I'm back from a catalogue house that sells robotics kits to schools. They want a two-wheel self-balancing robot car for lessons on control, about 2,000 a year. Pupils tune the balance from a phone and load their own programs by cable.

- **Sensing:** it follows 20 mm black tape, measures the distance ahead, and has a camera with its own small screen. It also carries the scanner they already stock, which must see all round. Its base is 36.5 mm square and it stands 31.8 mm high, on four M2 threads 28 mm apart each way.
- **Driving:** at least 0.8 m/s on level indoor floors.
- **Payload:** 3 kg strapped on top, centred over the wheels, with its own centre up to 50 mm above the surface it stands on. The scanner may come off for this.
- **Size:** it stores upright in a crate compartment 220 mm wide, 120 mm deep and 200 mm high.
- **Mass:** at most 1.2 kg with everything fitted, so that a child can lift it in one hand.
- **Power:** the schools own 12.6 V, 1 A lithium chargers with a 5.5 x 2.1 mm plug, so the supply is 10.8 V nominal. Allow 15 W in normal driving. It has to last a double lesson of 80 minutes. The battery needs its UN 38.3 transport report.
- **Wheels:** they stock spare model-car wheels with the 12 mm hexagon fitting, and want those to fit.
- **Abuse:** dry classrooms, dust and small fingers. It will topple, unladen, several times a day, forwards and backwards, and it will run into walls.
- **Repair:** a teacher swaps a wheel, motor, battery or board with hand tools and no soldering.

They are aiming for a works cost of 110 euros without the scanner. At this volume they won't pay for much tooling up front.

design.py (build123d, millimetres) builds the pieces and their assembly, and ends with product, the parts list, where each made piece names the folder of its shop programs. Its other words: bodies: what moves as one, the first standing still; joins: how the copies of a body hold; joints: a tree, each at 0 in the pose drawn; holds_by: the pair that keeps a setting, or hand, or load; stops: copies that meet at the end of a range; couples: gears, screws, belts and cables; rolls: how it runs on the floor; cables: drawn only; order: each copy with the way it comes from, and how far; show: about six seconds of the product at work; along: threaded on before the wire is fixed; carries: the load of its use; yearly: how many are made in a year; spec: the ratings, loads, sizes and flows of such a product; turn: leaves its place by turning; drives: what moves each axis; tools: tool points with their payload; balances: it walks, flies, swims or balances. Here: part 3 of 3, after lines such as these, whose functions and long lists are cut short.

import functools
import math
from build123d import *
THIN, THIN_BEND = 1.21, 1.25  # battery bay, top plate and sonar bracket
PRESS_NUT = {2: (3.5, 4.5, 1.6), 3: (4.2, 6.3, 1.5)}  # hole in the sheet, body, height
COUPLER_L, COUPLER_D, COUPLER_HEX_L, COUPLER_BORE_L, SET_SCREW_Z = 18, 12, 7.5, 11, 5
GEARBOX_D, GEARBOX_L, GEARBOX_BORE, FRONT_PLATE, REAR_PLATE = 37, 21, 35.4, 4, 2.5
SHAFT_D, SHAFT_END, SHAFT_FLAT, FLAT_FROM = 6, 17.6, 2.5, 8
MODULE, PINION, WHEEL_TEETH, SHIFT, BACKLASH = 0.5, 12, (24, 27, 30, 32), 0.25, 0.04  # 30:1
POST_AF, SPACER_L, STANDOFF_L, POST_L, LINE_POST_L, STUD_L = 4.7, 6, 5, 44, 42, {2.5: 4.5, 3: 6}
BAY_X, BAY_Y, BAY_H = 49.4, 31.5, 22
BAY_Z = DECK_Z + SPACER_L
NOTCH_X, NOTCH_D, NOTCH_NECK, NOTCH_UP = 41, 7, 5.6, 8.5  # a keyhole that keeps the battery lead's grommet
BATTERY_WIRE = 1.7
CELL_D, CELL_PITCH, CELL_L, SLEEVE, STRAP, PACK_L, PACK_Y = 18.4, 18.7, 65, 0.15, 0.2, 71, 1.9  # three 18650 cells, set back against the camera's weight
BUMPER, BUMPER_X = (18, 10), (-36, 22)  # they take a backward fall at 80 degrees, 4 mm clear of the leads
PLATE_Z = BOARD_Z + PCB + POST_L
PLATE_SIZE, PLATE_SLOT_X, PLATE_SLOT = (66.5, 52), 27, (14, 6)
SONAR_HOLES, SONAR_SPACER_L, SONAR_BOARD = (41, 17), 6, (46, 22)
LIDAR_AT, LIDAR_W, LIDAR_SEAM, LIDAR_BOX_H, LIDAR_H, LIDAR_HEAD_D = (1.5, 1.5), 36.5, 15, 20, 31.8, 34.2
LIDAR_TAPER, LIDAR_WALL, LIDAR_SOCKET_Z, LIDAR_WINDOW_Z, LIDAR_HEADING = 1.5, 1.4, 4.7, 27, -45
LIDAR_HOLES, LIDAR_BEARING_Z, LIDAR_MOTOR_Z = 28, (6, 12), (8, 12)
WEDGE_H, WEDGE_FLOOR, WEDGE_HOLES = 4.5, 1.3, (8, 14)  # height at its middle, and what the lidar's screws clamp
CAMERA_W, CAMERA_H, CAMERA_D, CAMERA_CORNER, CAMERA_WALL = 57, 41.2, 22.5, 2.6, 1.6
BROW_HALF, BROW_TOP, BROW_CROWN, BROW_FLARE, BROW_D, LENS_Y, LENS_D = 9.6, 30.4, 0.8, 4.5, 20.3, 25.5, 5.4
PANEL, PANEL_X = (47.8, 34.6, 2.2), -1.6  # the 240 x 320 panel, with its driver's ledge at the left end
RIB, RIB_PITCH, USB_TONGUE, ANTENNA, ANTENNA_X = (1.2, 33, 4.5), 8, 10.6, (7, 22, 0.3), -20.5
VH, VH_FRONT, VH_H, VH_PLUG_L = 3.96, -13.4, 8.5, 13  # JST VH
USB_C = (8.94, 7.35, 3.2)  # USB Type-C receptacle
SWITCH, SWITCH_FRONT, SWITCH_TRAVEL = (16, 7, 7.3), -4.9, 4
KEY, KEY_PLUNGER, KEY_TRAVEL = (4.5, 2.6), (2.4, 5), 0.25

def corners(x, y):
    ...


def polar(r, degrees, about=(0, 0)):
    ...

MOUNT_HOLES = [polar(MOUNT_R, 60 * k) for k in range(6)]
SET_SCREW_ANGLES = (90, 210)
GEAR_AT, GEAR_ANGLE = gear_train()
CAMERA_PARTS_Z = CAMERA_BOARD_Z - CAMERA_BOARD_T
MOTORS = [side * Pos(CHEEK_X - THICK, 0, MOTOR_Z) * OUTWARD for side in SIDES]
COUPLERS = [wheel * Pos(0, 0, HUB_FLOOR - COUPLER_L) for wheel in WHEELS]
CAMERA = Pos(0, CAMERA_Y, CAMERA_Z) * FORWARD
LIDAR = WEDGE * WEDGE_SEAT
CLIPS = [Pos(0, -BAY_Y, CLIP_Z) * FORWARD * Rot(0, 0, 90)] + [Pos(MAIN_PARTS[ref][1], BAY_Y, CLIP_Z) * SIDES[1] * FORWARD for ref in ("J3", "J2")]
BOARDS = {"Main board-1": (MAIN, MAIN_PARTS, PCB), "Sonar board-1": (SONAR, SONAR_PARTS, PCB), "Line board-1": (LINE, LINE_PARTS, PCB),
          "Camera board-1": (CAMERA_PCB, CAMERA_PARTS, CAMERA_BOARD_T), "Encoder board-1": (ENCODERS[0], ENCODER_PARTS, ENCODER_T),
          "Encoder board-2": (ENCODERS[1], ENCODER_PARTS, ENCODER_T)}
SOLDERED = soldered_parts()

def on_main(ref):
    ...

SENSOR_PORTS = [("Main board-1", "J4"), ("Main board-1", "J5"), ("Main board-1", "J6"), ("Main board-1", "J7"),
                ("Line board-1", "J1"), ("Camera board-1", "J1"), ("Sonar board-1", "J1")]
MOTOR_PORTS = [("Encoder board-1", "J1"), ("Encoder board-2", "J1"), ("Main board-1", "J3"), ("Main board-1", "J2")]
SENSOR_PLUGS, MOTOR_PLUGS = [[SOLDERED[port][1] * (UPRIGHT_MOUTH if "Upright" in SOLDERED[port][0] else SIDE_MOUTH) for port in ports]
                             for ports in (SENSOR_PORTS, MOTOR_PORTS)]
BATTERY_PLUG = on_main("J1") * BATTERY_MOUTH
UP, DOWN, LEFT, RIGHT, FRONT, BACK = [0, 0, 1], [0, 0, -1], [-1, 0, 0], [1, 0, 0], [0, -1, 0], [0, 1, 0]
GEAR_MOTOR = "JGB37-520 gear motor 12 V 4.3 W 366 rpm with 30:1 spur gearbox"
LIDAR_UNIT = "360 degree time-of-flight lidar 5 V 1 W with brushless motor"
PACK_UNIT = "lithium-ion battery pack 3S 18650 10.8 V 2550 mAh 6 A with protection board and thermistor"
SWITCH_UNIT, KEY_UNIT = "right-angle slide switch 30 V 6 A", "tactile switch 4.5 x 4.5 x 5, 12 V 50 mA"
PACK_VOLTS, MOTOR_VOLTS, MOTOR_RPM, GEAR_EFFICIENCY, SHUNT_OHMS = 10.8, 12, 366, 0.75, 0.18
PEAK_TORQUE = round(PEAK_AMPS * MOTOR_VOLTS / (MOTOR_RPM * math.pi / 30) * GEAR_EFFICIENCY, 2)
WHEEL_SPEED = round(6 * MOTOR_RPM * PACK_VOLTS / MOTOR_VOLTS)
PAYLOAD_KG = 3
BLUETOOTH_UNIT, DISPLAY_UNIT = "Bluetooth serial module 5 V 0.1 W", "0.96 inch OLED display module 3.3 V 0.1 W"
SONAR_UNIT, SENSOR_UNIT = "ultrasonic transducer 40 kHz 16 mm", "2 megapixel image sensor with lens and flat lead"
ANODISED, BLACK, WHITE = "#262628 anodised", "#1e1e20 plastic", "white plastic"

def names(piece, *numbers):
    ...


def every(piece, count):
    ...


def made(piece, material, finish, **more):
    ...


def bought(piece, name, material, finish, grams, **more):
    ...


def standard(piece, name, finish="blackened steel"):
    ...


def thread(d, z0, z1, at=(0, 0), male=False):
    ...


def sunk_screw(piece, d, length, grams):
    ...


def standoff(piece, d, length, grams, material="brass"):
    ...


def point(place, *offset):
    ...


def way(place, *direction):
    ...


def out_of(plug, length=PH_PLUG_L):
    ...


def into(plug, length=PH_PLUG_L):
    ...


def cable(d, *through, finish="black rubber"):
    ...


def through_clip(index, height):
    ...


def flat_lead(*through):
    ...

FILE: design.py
def battery_wire(side, finish):
    """The two leave the pack's end, run side by side through the grommet, and part toward their contacts."""
    x, z = NOTCH_X + side * BATTERY_WIRE / 2, BAY_Z + NOTCH_UP
    return cable(BATTERY_WIRE, ((PACK_L / 2, 12 - 3 * side, z), (0.7, 0.7, 0)), ((x, BAY_Y - 3, z), BACK), ((x, BAY_Y + 1.3, z), BACK),
                 ((NOTCH_X - 2.5 + side * 1.1, 38, 89.5 + side * 0.6), (-0.55, 0, 0.84)), ((24.5 + side * 1.8, 37.5, 101.5), (-0.55, -0.1, 0.83)),
                 into(Pos(side * VH / 2, 0, 0) * BATTERY_PLUG, VH_PLUG_L), finish=finish)


def put(copies, direction=None, travel=25):
    return {"put": copies if isinstance(copies, list) else [copies], **({"from": direction, "travel": travel} if direction else {})}


INNER_PARTS = {"Transducer-1": "Resonator-1", "Transducer-2": "Resonator-2", "Power switch-1": "Switch slider-1", "Key-1": "Key plunger-1"}


def populated(board):
    """A board, and its parts from the side on which each stands."""
    place, parts, _ = BOARDS[board]
    steps = [put(board)]
    for below in (False, True):
        copies = [SOLDERED[board, ref][0] for ref, part in parts.items() if part[4] == below]
        copies += [INNER_PARTS[copy] for copy in copies if copy in INNER_PARTS]
        if copies:
            steps.append(put(copies, way(place, 0, 0, -1 if below else 1), 15))
    return steps


def motor_unit(n):
    single = ("Gearbox housing", "Gearbox frame", "Output bush", "Tail bush", "Output shaft", "First gear", "Second gear", "Third gear",
              "Motor can", "End bell", "Motor rotor", "Rotor winding")
    return [f"{piece}-{n}" for piece in single] + names("Field magnet", 2 * n - 1, 2 * n) + names("Rotor bush", 2 * n - 1, 2 * n)


def drive_steps(n, side, out):
    inward = [-v for v in out]
    return [
        {"group": f"{side} encoder", "steps": populated(f"Encoder board-{n}")},
        {"group": f"{side} drive", "steps": [put(motor_unit(n)), put(f"@{side} encoder", inward, 12), put(f"Encoder magnet-{n}", inward, 8),
                                             put(f"Encoder cover-{n}", inward, 18)]},
        put(f"@{side} drive", DOWN, 45),
        put(names("Motor screw", *range(4 * n - 3, 4 * n + 1)), out, 10),
        put(f"Coupler-{n}", out, 15),
        *[put(f"Set screw-{2 * n - 1 + k}", way(COUPLERS[n - 1], *polar(1, angle), 0), 6) for k, angle in enumerate(SET_SCREW_ANGLES)],
    ]


def wheel_steps(n, side, out):
    return [
        {"group": f"{side} tyre", "steps": [put(f"Tyre-{n}"), put(f"Tyre insert-{n}", out, 30)]},
        {"group": f"{side} wheel", "steps": [put(f"Rim-{n}"), put(f"@{side} tyre", out, 30), put(f"Bead ring-{n}", out, 8)]},
        put(f"@{side} wheel", out, 20),
        put(f"Wheel washer-{n}", out, 15),
        put(f"Wheel screw-{n}", out, 22),
    ]


DRIVES = [(1, "right", RIGHT), (2, "left", LEFT)]
STAGES = [("rotor", "Motor rotor"), ("first gear", "First gear"), ("second gear", "Second gear"), ("third gear", "Third gear"), ("wheel", "Output shaft")]
LIDAR_HEAD = ["Lidar rotor-1", "Lidar optics-1", "Lidar head-1", *every("Lidar race", 2)]
LIDAR_CASE = ["Lidar base-1", "Lidar lid-1", "Lidar board-1", "Lidar socket-1", "Lidar stator-1", *every("Lidar bearing", 2)]
PLUGS = [(f"{piece}-{k + 1}", SOLDERED[port][0], plug) for piece, ports, plugs in (("Sensor plug", SENSOR_PORTS, SENSOR_PLUGS), ("Motor plug", MOTOR_PORTS, MOTOR_PLUGS))
         for k, (port, plug) in enumerate(zip(ports, plugs))] + [("Battery plug-1", "Battery socket-1", BATTERY_PLUG)]
LEAD_X = point(MOTOR_PLUGS[0], 0, 0, 0)[0]
RIBBON, MOTOR_LEAD = 1.3, 1.5

product = {
    "name": "Two-wheel self-balancing robot car",
    "yearly": 2000,
    "balances": True,
    "pieces": {
        **made("Chassis", "aluminium 5052-H32", ANODISED), **made("Front bracket", "aluminium 5052-H32", ANODISED),
        **made("Battery tray", "aluminium 5052-H32", ANODISED), **made("Battery cover", "aluminium 5052-H32", ANODISED),
        **made("Top plate", "aluminium 5052-H32", ANODISED), **made("Sonar bracket", "aluminium 5052-H32", ANODISED),
        **made("Camera bezel", "acrylic", BLACK),
        **made("Rim", "ABS", BLACK), **made("Bead ring", "ABS", "#ee5d5a plastic"), **made("Tyre", "rubber NR", "black rubber"),
        **made("Tyre insert", "foam", "grey foam"), **made("Battery pad", "foam", "grey foam"),
        **made("Floor pad", "rubber NR", "black rubber"),
        **made("Lidar wedge", "ABS", BLACK, threads=[thread(2, 0, 3, at) for at in corners(*WEDGE_HOLES)]),
        **made("Encoder cover", "ABS", BLACK), **made("Camera shell", "ABS", BLACK), **made("Camera back", "ABS", BLACK),
        **made("Main board", "FR4", BLACK), **made("Sonar board", "FR4", BLACK), **made("Line board", "FR4", BLACK),
        **made("Camera board", "FR4", BLACK), **made("Encoder board", "FR4", BLACK),
        **bought("Gearbox housing", GEAR_MOTOR, "zinc", "#2a2a2c paint", 36, threads=[thread(3, 0, -FRONT_PLATE, at) for at in MOUNT_HOLES]),
        **bought("Gearbox frame", GEAR_MOTOR, "zinc", "#2a2a2c paint", 19), **bought("Output shaft", GEAR_MOTOR, "steel", "steel", 12),
        **bought("Output bush", GEAR_MOTOR, "sintered bronze", "bronze", 1.5), **bought("Tail bush", GEAR_MOTOR, "sintered bronze", "bronze", 0.2),
        **bought("First gear", GEAR_MOTOR, "steel", "steel", 3), **bought("Second gear", GEAR_MOTOR, "steel", "steel", 4),
        **bought("Third gear", GEAR_MOTOR, "steel", "steel", 5),
        **bought("Motor can", GEAR_MOTOR, "steel", "chrome", 19), **bought("Field magnet", GEAR_MOTOR, "ferrite", "dark grey plastic", 9.5),
        **bought("End bell", GEAR_MOTOR, "PA6", BLACK, 4), **bought("Rotor bush", GEAR_MOTOR, "sintered bronze", "bronze", 0.3),
        **bought("Motor rotor", GEAR_MOTOR, "steel", "steel", 18), **bought("Rotor winding", GEAR_MOTOR, "copper", "copper", 11),
        **bought("Encoder magnet", "encoder ring magnet on a nylon hub, 11 pole pairs, 11 x 3", "ferrite", "dark grey plastic", 1.2),
        **bought("Coupler", "12 mm hexagon wheel coupler, 18 long, bore 6 x 11", "brass", "#3c3c3e nickel", 14,
                 threads=[thread(3, COUPLER_L, COUPLER_BORE_L),
                          *[{**thread(3, 0, 0), "from": [*polar(COUPLER_D / 2, angle), SET_SCREW_Z], "to": [*polar(SHAFT_D / 2, angle), SET_SCREW_Z]}
                            for angle in SET_SCREW_ANGLES]]),
        **bought("Pack sleeve", PACK_UNIT, "PVC", "blue plastic", 3), **bought("Cell", PACK_UNIT, "steel", "green plastic", 46),
        **bought("Protection board", PACK_UNIT, "FR4", "green plastic", 6), **bought("Cell strap", PACK_UNIT, "steel", "nickel", 0.25),
        **bought("Grommet", "split rubber grommet for a 7 mm hole", "rubber", "black rubber", 0.3),
        **bought("Cable clip", "self-adhesive clip for flat cable", "PA6", BLACK, 0.4),
        **bought("Antenna", "2.4 GHz self-adhesive flexible antenna with U.FL lead", "PET", BLACK, 0.3),
        **bought("Lidar base", LIDAR_UNIT, "PC", "#262628 plastic", 7, threads=[thread(2, 0, 5.5, at) for at in corners(LIDAR_HOLES / 2, LIDAR_HOLES / 2)]),
        **bought("Lidar lid", LIDAR_UNIT, "PC", BLACK, 2), **bought("Lidar board", LIDAR_UNIT, "FR4", "green plastic", 5),
        **bought("Lidar socket", LIDAR_UNIT, "PA6", "#d8d4c4 plastic", 0.3), **bought("Lidar stator", LIDAR_UNIT, "copper", "copper", 6),
        **bought("Lidar bearing", LIDAR_UNIT, "steel", "steel", 0.3), **bought("Lidar race", LIDAR_UNIT, "steel", "steel", 0.15),
        **bought("Lidar rotor", LIDAR_UNIT, "steel", "steel", 14), **bought("Lidar optics", LIDAR_UNIT, "PC", "#6a6ae0 plastic", 4),
        **bought("Lidar head", LIDAR_UNIT, "PC", "#18181a plastic", 3),
        **bought("Screen", "2.0 inch TFT display 3.3 V 0.2 W with cover glass and flat lead", "glass", "#303032 plastic", 9),
        **bought("Image sensor", SENSOR_UNIT, "PC", BLACK, 0.5), **bought("Lens", SENSOR_UNIT, "glass", "#4a6f96 plastic", 0.05),
        **bought("Transducer", SONAR_UNIT, "aluminium", "aluminium", 1.2), **bought("Resonator", SONAR_UNIT, "PC", "#58a8ff plastic", 0.8),
        **bought("Line probe", "ITR20001 reflective infrared sensor", "PC", BLACK, 0.3),
        **bought("Bluetooth module", BLUETOOTH_UNIT, "FR4", "#1c2a24 plastic", 2.6), **bought("Bluetooth shield", BLUETOOTH_UNIT, "steel", "nickel", 0.6),
        **bought("Display module", DISPLAY_UNIT, "FR4", "#182850 plastic", 2), **bought("Display glass", DISPLAY_UNIT, "glass", "#101018 plastic", 1.9),
        **bought("Receiver", "2.4 GHz USB game pad receiver", "ABS", BLACK, 2),
        **bought("Power switch", SWITCH_UNIT, "steel", "#e8e8e8 paint", 1.8), **bought("Switch slider", SWITCH_UNIT, "acetal", BLACK, 0.3),
        **bought("Key", KEY_UNIT, "steel", "nickel", 0.15), **bought("Key plunger", KEY_UNIT, "PA6", BLACK, 0.02),
        **bought("Bulk capacitor", "electrolytic capacitor 330 uF 25 V, 8 x 10", "aluminium", BLACK, 0.9),
        **bought("Charging jack", "DC-005 barrel jack 5.5 x 2.1, 3 A", "PBT", BLACK, 1.5),
        **bought("USB-C socket", "USB Type-C receptacle, 16 contacts", "stainless steel", "nickel", 0.6),
        **bought("USB-A socket", "USB Type-A receptacle, upright, short", "steel", "nickel", 1.8),
        **bought("Upright socket", "JST B4B-PH-K connector 2 A", "PA6", WHITE, 0.3), **bought("Side socket", "JST S4B-PH-K connector 2 A", "PA6", WHITE, 0.3),
        **bought("Motor socket", "JST S6B-PH-K connector 2 A", "PA6", "#d8d4c4 plastic", 0.5),
        **bought("Battery socket", "JST S2P-VH connector 10 A", "PA6", BLACK, 1),
        **bought("Header 4", "pin socket 1 x 4, 2.54 mm", "PBT", BLACK, 0.4), **bought("Header 6", "pin socket 1 x 6, 2.54 mm", "PBT", BLACK, 0.6),
        **bought("Debug header", "pin header 2 x 3, 2.54 mm", "brass", "nickel", 0.4),
        **bought("Sensor plug", "JST PHR-4 plug, crimped to its lead", "PA6", WHITE, 0.3), **bought("Motor plug", "JST PHR-6 plug 2 A, crimped to its lead", "PA6", WHITE, 0.4),
        **bought("Battery plug", "JST VHR-2N plug 10 A, crimped to its lead", "PA6", BLACK, 0.8), **bought("Lidar plug", "JST ZHR-4 plug, crimped to its lead", "PA6", WHITE, 0.2),
        **standoff("Bay spacer", 3, SPACER_L, 1), **standoff("Board standoff", 2.5, STANDOFF_L, 0.8),
        **standoff("Tall post", 2.5, POST_L, 7), **standoff("Line post", 3, LINE_POST_L, 2.1, "aluminium"),
        **bought("Sonar spacer", "hexagon standoff M2 x 6, female", "brass", "#222224 paint", 0.25, threads=[thread(2, SONAR_SPACER_L, 0)]),
        **sunk_screw("Motor screw", 3, 6, 0.4), **sunk_screw("Bay screw", 2, 4, 0.1),
        **bought("Face screw", "wafer-head cross-recess screw M2x4", "steel", "blackened steel", 0.15, threads=[thread(2, 0, -4, male=True)]),
        **standard("Set screw", "ISO4026 M3x3", "steel"), **standard("Wheel screw", "ISO7045 M3x8", "zinc steel"), **standard("Tray screw", "ISO7380 M3x4"),
        **standard("Nut", "ISO4032 M2.5", "zinc steel"), **standard("Board screw", "ISO7380 M2.5x4", "zinc steel"), **standard("Plate screw", "ISO7380 M2.5x6"),
        **standard("Sonar screw", "ISO7045 M2x4"), **standard("Lidar screw", "ISO7045 M2x6"), **standard("Wedge screw", "ISO7045 M2x4"), **standard("Bracket screw", "ISO7380 M3x6"),
        **standard("Camera screw", "ISO7380 M3x6"), **standard("Line screw", "ISO7380 M3x6"), **standard("Case screw", "TAPPING 2.2x18"),
        **standard("Insert", "INSERT M3x4", "brass"), **standard("Stud nut", "ISO4032 M3"), **standard("Clinch nut", "CLINCH M3"),
        **standard("Wheel washer", "ISO7089 M3", "zinc steel"), **standard("Bumper", f"FOOT {BUMPER[0]}x{BUMPER[1]}", "black rubber"),
        **bought("Press nut", "serrated press-in nut M2 for a 3.5 mm hole", "steel", "zinc steel", 0.2, threads=[thread(2, PRESS_NUT[2][2], -0.9)]),
    },
    "bodies": {
        "frame": ["Chassis-1"],
        **{f"{side} wheel": [*[f"{piece}-{n}" for piece in ("Output shaft", "Coupler", "Rim", "Bead ring", "Tyre", "Tyre insert", "Wheel washer", "Wheel screw")],
                             *names("Set screw", 2 * n - 1, 2 * n)] for n, side, _ in DRIVES},
        **{f"{side} {stage}": [f"{piece}-{n}"] for n, side, _ in DRIVES for stage, piece in STAGES[1:4]},
        **{f"{side} rotor": [f"Motor rotor-{n}", f"Rotor winding-{n}", f"Encoder magnet-{n}"] for n, side, _ in DRIVES},
        "lidar head": LIDAR_HEAD,
        "slider": ["Switch slider-1"],
        "plunger": ["Key plunger-1"],
    },
    # Every metal thread takes medium threadlocker; the wheel, camera, lidar and wedge screws, which lie near ABS or PC, have a nylon patch instead
    "joins": [
        *[[copy, board, "solder"] for (board, _), (copy, _) in SOLDERED.items()],
        # Plugs and modules are pushed in by hand, and held by their contacts' springs and locking bumps
        *[[plug, socket, "press"] for plug, socket, _ in PLUGS],
        ["Lidar plug-1", "Lidar socket-1", "press"], ["Receiver-1", "USB-A socket-1", "press"],
        ["Bluetooth module-1", "Header 6-1", "press"], ["Display module-1", "Header 4-1", "press"],
        *[[f"{a}-{n}", f"{b}-{n}", how] for n in (1, 2) for a, b, how in (
            ("Encoder board", "End bell", "solder"), ("Encoder magnet", "Motor rotor", "press"), ("Encoder cover", "Encoder board", "snap"),
            ("Tyre", "Rim", "glue"), ("Bead ring", "Rim", "glue"))],
        # The inserts are melted in and hold by their knurl; the nuts' serrated shanks are clinched into the sheet
        *[[insert, "Camera back-1", "press"] for insert in every("Insert", 2)],
        *[[nut, "Chassis-1", "press"] for nut in every("Clinch nut", 2)],
        *[[f"Press nut-{n}", "Battery cover-1" if n < 5 else "Sonar bracket-1", "press"] for n in range(1, 7)],
        *[[f"Cell strap-{n}", f"Cell-{k}", "weld"] for n in (1, 2) for k in (n, n + 1)],
        # These are stuck on with adhesive tape, which the pack is peeled off when it is changed
        *[[copy, "Camera shell-1", "glue"] for copy in ("Screen-1", "Camera bezel-1", "Image sensor-1")], ["Antenna-1", "Camera back-1", "glue"],
        ["Pack sleeve-1", "Battery tray-1", "glue"], ["Battery pad-1", "Battery cover-1", "glue"],
        *[[copy, "Battery cover-1", "glue"] for copy in every("Cable clip", 3) + every("Bumper", 2)],
        *[[copy, "Line board-1", "glue"] for copy in every("Floor pad", 2)],
    ],
    "joints": [
        *[{"name": f"{side} {stage}", "type": "hinge", "on": "frame", "moves": f"{side} {stage}", "at": point(MOTORS[n - 1], *GEAR_AT[k], -10), "axis": RIGHT}
          for n, side, _ in DRIVES for k, (stage, _) in reversed(list(enumerate(STAGES)))],
        {"name": "lidar", "type": "hinge", "on": "frame", "moves": "lidar head", "at": point(LIDAR, 0, 0, 10), "axis": way(LIDAR, 0, 0, 1)},
        {"name": "power", "type": "slide", "on": "frame", "moves": "slider", "at": point(on_main("SW1"), 0, SWITCH_FRONT, SWITCH[2] / 2), "axis": LEFT,
         "range": [0, SWITCH_TRAVEL], "holds_by": ["Power switch-1", "Switch slider-1"]},
        {"name": "key", "type": "slide", "on": "frame", "moves": "plunger", "at": point(on_main("SW2"), 0, 0, KEY[1]), "axis": DOWN,
         "range": [0, KEY_TRAVEL], "holds_by": ["Key-1", "Key plunger-1"]},
    ],
    "stops": [{"joint": "power", "at": end, "between": ["Switch slider-1", "Power switch-1"]} for end in (0, SWITCH_TRAVEL)]
             + [{"joint": "key", "at": end, "between": ["Key plunger-1", "Key-1"]} for end in (0, KEY_TRAVEL)],
    "couples": [{"follows": f"{side} {STAGES[k][0]}", "drive": f"{side} {STAGES[k + 1][0]}", "ratio": -WHEEL_TEETH[k] / PINION,
                 "between": [f"{STAGES[k][1]}-{n}", f"{STAGES[k + 1][1]}-{n}"]} for n, side, _ in DRIVES for k in (3, 2, 1, 0)],
    "drives": [
        *[{"joint": f"{side} wheel", "by": [f"Motor can-{n}", f"Motor rotor-{n}"], "rated": 0.1, "peak": PEAK_TORQUE, "speed": WHEEL_SPEED} for n, side, _ in DRIVES],
        {"joint": "lidar", "by": ["Lidar stator-1", "Lidar rotor-1"], "rated": 0.002, "peak": 0.005, "speed": 3600},
    ],
    # The top plate takes either the lidar, which is an add-on held by four screws, or a payload in its place, strapped through the plate's two slots.
    "tools": [{"on": "Top plate-1", "at": [0, 0, PLATE_Z + THIN], "payload_kg": PAYLOAD_KG}],
    "carries": [{"on": ["Top plate-1"], "newtons": 10 * PAYLOAD_KG}],
    # The body pitches about the wheels' own hinges: 10 degrees forward, where the rubber pads near the floor, and 40 back, where the firmware cuts out.
    # With camera and line bar fitted it stands still leaning back 5 degrees, which is trimmed in the app as after any add-on.
    "rolls": {"along": FRONT, "wheels": [[f"{side} wheel", f"Tyre-{n}"] for n, side, _ in DRIVES]},

    # Rails
    #   Battery 10.8 V (9 to 12.6), 6 A: pack, two wires of 20 AWG, VH plug J1, 5 A fuse; 4.3 A at most with both bridges at their limit.
    #   Charging: the 12.6 V 1 A charger regulates current and voltage. Jack J16, 1.5 A resettable fuse, 13 V clamp against a wrong adapter, and a diode,
    #   which ends the charge at 4.1 V a cell. The pack's own board watches each cell and the thermistor.
    #   VM, the same volts behind the power switch, which is the stop: it cuts both bridges and all logic.
    #   5 V 2 A: step-down converter from VM.   3.3 V 0.5 A: regulator from 5 V, or from the USB-C port while a program is loaded with the motors off.
    #   Camera board: its own 3.3, 2.8 and 1.2 V regulators from 5 V.   Line board: its own 3.3 V regulator.   Sonar board: 4.3 V behind a diode.
    # Loads
    #   Right and left motor, 0.36 A rated: a DRV8870 bridge each (3.6 A), held to 1.83 A in stall and reversal by its shunt; J3 and J2,
    #   flat six-wire leads of 24 AWG, 2 A plugs. The controller reads both shunts, and shuts off a wheel that stays blocked.
    #   Their encoders, 3.3 V: two timer inputs each, on the same leads.
    #   Camera, 5 V 0.3 A, I2C: J4.   Line bar, 5 V 0.15 A, I2C: J5.   Lidar and its motor, 5 V 0.25 A, serial: J6.   Sonar, 5 V 0.2 A, I2C: J7.
    #   Bluetooth module, 5 V: J10.   Display module, 3.3 V: J11.   Game pad receiver, 5 V: J15.   Mode and start key: SW2.
    #   Screen and image sensor, 3.3 and 2.8 V: flat leads to the camera board.   The data lines of all four USB sockets run through a TVS array each.
    "cables": [
        cable(MOTOR_LEAD, out_of(MOTOR_PLUGS[0]), ((LEAD_X, -23.6, 46.5), UP), ((LEAD_X - 3, -12, 60.5), BACK), ((-2, 24, 60.5), BACK), *through_clip(1, 2),
              (point(CLIPS[1], 0, 15.5, 3), UP), into(MOTOR_PLUGS[2])),
        cable(MOTOR_LEAD, out_of(MOTOR_PLUGS[1]), ((-13, 28, 54), (-0.3, 0.4, 0.87)), *through_clip(2, 2), (point(CLIPS[2], 0, 15.5, 3), UP), into(MOTOR_PLUGS[3])),
        battery_wire(1, "red rubber"), battery_wire(-1, "black rubber"),
        cable(RIBBON, out_of(SENSOR_PLUGS[5]), ((35, -47, 69.5), BACK), ((35, -42, 70), BACK), ((26, -36.5, 77), (-0.9, 0, 0.44)), *through_clip(0, 2.1),
              ((-28, -35.5, 87), LEFT), ((-40.5, -32, 98), (-0.2, 0.3, 0.9)), ((-41, -25.5, 110), (0, 0.6, 0.8)), ((-41, -16.8, 116), BACK), into(SENSOR_PLUGS[0])),
        cable(RIBBON, out_of(SENSOR_PLUGS[4]), ((25, -29, 18), LEFT), ((17, -24.5, 26), UP), ((18, -28, 46), (0.2, -0.2, 0.95)), ((22, -35, 60), (0.2, -0.1, 1)),
              ((21.5, -34, 71), (-0.2, 0, 1)), *through_clip(0, 0.7), ((-24, -33.3, 87), (-0.95, 0, 0.3)), ((-37.5, -31.5, 98), (-0.3, 0.3, 0.9)),
              ((-38.8, -25.5, 110), (0.1, 0.6, 0.8)), ((-36.3, -16.8, 116), (0.3, 0.95, 0)), into(SENSOR_PLUGS[1])),
        cable(RIBBON, (point(LIDAR, -2 - LIDAR_W / 2, 0, LIDAR_SOCKET_Z), LEFT), ((-PLATE_SLOT_X + 0.8, LIDAR_AT[1], PLATE_Z - 1.5), DOWN), into(SENSOR_PLUGS[2])),
        cable(RIBBON, out_of(SENSOR_PLUGS[6]), ((-8, 7, 135), (-0.7, 0.6, -0.3)), ((-25, 14.5, 125), (-0.85, 0.1, -0.5)), into(SENSOR_PLUGS[3])),
        # Each flat lead has a loop of slack, and 9 mm or more of free run before its socket.
        flat_lead(((PANEL_X - PANEL[0] / 2, 0, 19.9), (-0.7, 0, -0.7)), ((-25.9, 0, 18.7), (0, 0, -1)), ((-25.6, 0, 8), (0, 0, -1)), ((-23.6, 0, 6), (1, 0, 0)),
                  ((-20, 0, 10.7), (1, 0, 0)), ((-16.6, 0, 10.7), (1, 0, 0))),
        flat_lead(((0, LENS_Y - 3, 16.2), (0, -1, 0)), ((0, 21.6, 15), (0, 0, -1)), ((0, 22.2, 8), (0, 0, -1)), ((0, 20.8, 6.6), (0, -1, 0)),
                  ((0, 18.6, 10.7), (0, -1, 0)), ((0, 16, 10.7), (0, -1, 0))),
        cable(0.8, *[(point(CAMERA, *at), way(CAMERA, *direction)) for at, direction in (
            ((ANTENNA_X, 6, CAMERA_WALL + ANTENNA[2] + 0.4), (0, -1, 0)), ((-15.5, -4, 7), (0.8, -0.4, 0.4)), ((-4.5, -5.5, 8.6), (1, 0, 0)))]),
    ],
    "order": [
        put("Chassis-1"),
        put(every("Clinch nut", 2), UP, 5),
        put(every("Bay spacer", 4), UP, 10),
        put(every("Stud nut", 4), DOWN, 20),
        *[step for drive in DRIVES for step in drive_steps(*drive)],
        *[put(plug, way(place, 0, 0, 1), 9) for plug, _, place in PLUGS if plug in ("Motor plug-1", "Motor plug-2")],
        {"group": "camera board", "steps": populated("Camera board-1")},
        {"group": "camera back", "steps": [put("Camera back-1"), put(every("Insert", 2), BACK, 8), put("Antenna-1", FRONT, 15)]},
        {"group": "camera", "steps": [put("Camera shell-1"), put("Screen-1", FRONT), put("Camera bezel-1", FRONT), put(["Image sensor-1", "Lens-1"], BACK),
                                      # The USB sockets are hooked into their windows, and the board is swung down onto its pads.
                                      {"put": ["@camera board"], "path": [[1.6, 0.4, 0], [0, 25, 0]],
                                       "turn": {"at": point(CAMERA, 0.5 - CAMERA_W / 2, 0, CAMERA_PARTS_Z - USB_C[2] / 2), "axis": UP, "angle": 14}},
                                      put("@camera back", BACK, 20), put(every("Case screw", 4), BACK)]},
        {"group": "line bar", "steps": [*populated("Line board-1"), put(every("Floor pad", 2), DOWN, 15)]},
        {"group": "front", "steps": [put("Front bracket-1"), put(every("Line post", 2), DOWN, 10), put(names("Stud nut", 5, 6), UP),
                                     put("@camera", FRONT, 10), put(every("Camera screw", 2), BACK, 10),
                                     put("@line bar", DOWN, 10), put(every("Line screw", 2), DOWN, 15)]},
        put("@front", FRONT, 30),
        put(every("Bracket screw", 2), DOWN, 50),
        put("Battery tray-1", UP),
        put(every("Tray screw", 4), UP, 30),
        put(["Pack sleeve-1", *every("Cell", 3), *every("Cell strap", 2), "Protection board-1"], UP, 30),
        {"group": "cover", "steps": [put("Battery cover-1"), put(names("Press nut", 1, 2), LEFT, 4), put(names("Press nut", 3, 4), RIGHT, 4),
                                     put(every("Board standoff", 4), UP, 10), put(every("Nut", 4), DOWN), put("Grommet-1", DOWN, 15), put("Battery pad-1", DOWN),
                                     put("Cable clip-1", FRONT, 8), put(names("Cable clip", 2, 3) + every("Bumper", 2), BACK, 8)]},
        put("@cover", UP, 30),
        put(names("Bay screw", 1, 2), RIGHT, 8), put(names("Bay screw", 3, 4), LEFT, 8),
        {"group": "controller", "steps": [*populated("Main board-1"), put(every("Tall post", 4), UP), put(names("Nut", 5, 6, 7, 8), DOWN, 8),
                                          put(["Bluetooth module-1", "Bluetooth shield-1"], UP, 10), put(["Display module-1", "Display glass-1"], UP, 10),
                                          put("Receiver-1", RIGHT, 12)]},
        put("@controller", UP, 10),
        put(every("Board screw", 4), UP),
        {"group": "sonar board", "steps": [*populated("Sonar board-1"), put(every("Sonar spacer", 4), FRONT, 12), put(names("Sonar screw", 5, 6, 7, 8), BACK, 8)]},
        {"group": "sonar", "steps": [put("Sonar bracket-1"), put(names("Press nut", 5, 6), DOWN, 4), put("@sonar board", BACK, 15), put(every("Sonar screw", 4), FRONT, 8)]},
        {"group": "scanner", "steps": [put("Lidar wedge-1"), put(LIDAR_CASE + LIDAR_HEAD, way(LIDAR, 0, 0, 1), 10),
                                       put(every("Lidar screw", 4), way(LIDAR, 0, 0, -1), 8)]},
        {"group": "head", "steps": [put("Top plate-1"), put("@scanner", UP, 10), put(every("Wedge screw", 4), DOWN, 8),
                                    put("@sonar", DOWN, 10), put(every("Face screw", 2), UP, 8)]},
        put("@head", UP, 35),
        put(every("Plate screw", 4), UP, 10),
        *[put(plug, way(place, 0, 0, 1), 12) for plug, _, place in PLUGS if plug not in ("Motor plug-1", "Motor plug-2")],
        put("Lidar plug-1", LEFT, 8),
        *[step for drive in DRIVES for step in wheel_steps(*drive)],
    ],
    "show": [
        {"move": {"roll": -20, "lidar": 180}, "seconds": 0.5},
        {"move": {"roll": 12, "lidar": 360}, "seconds": 0.5},
        {"move": {"roll": -6, "lidar": 540}, "seconds": 0.5},
        {"move": {"roll": 240, "lidar": 1260}, "seconds": 2},
        {"move": {"roll": -15, "lidar": 1980}, "seconds": 2},
        {"move": {"roll": 0, "lidar": 2160}, "seconds": 0.5},
    ],
    "spec": {"size": [192, None, 186], "grams": 1000, "volts": PACK_VOLTS, "watts": 15},
}
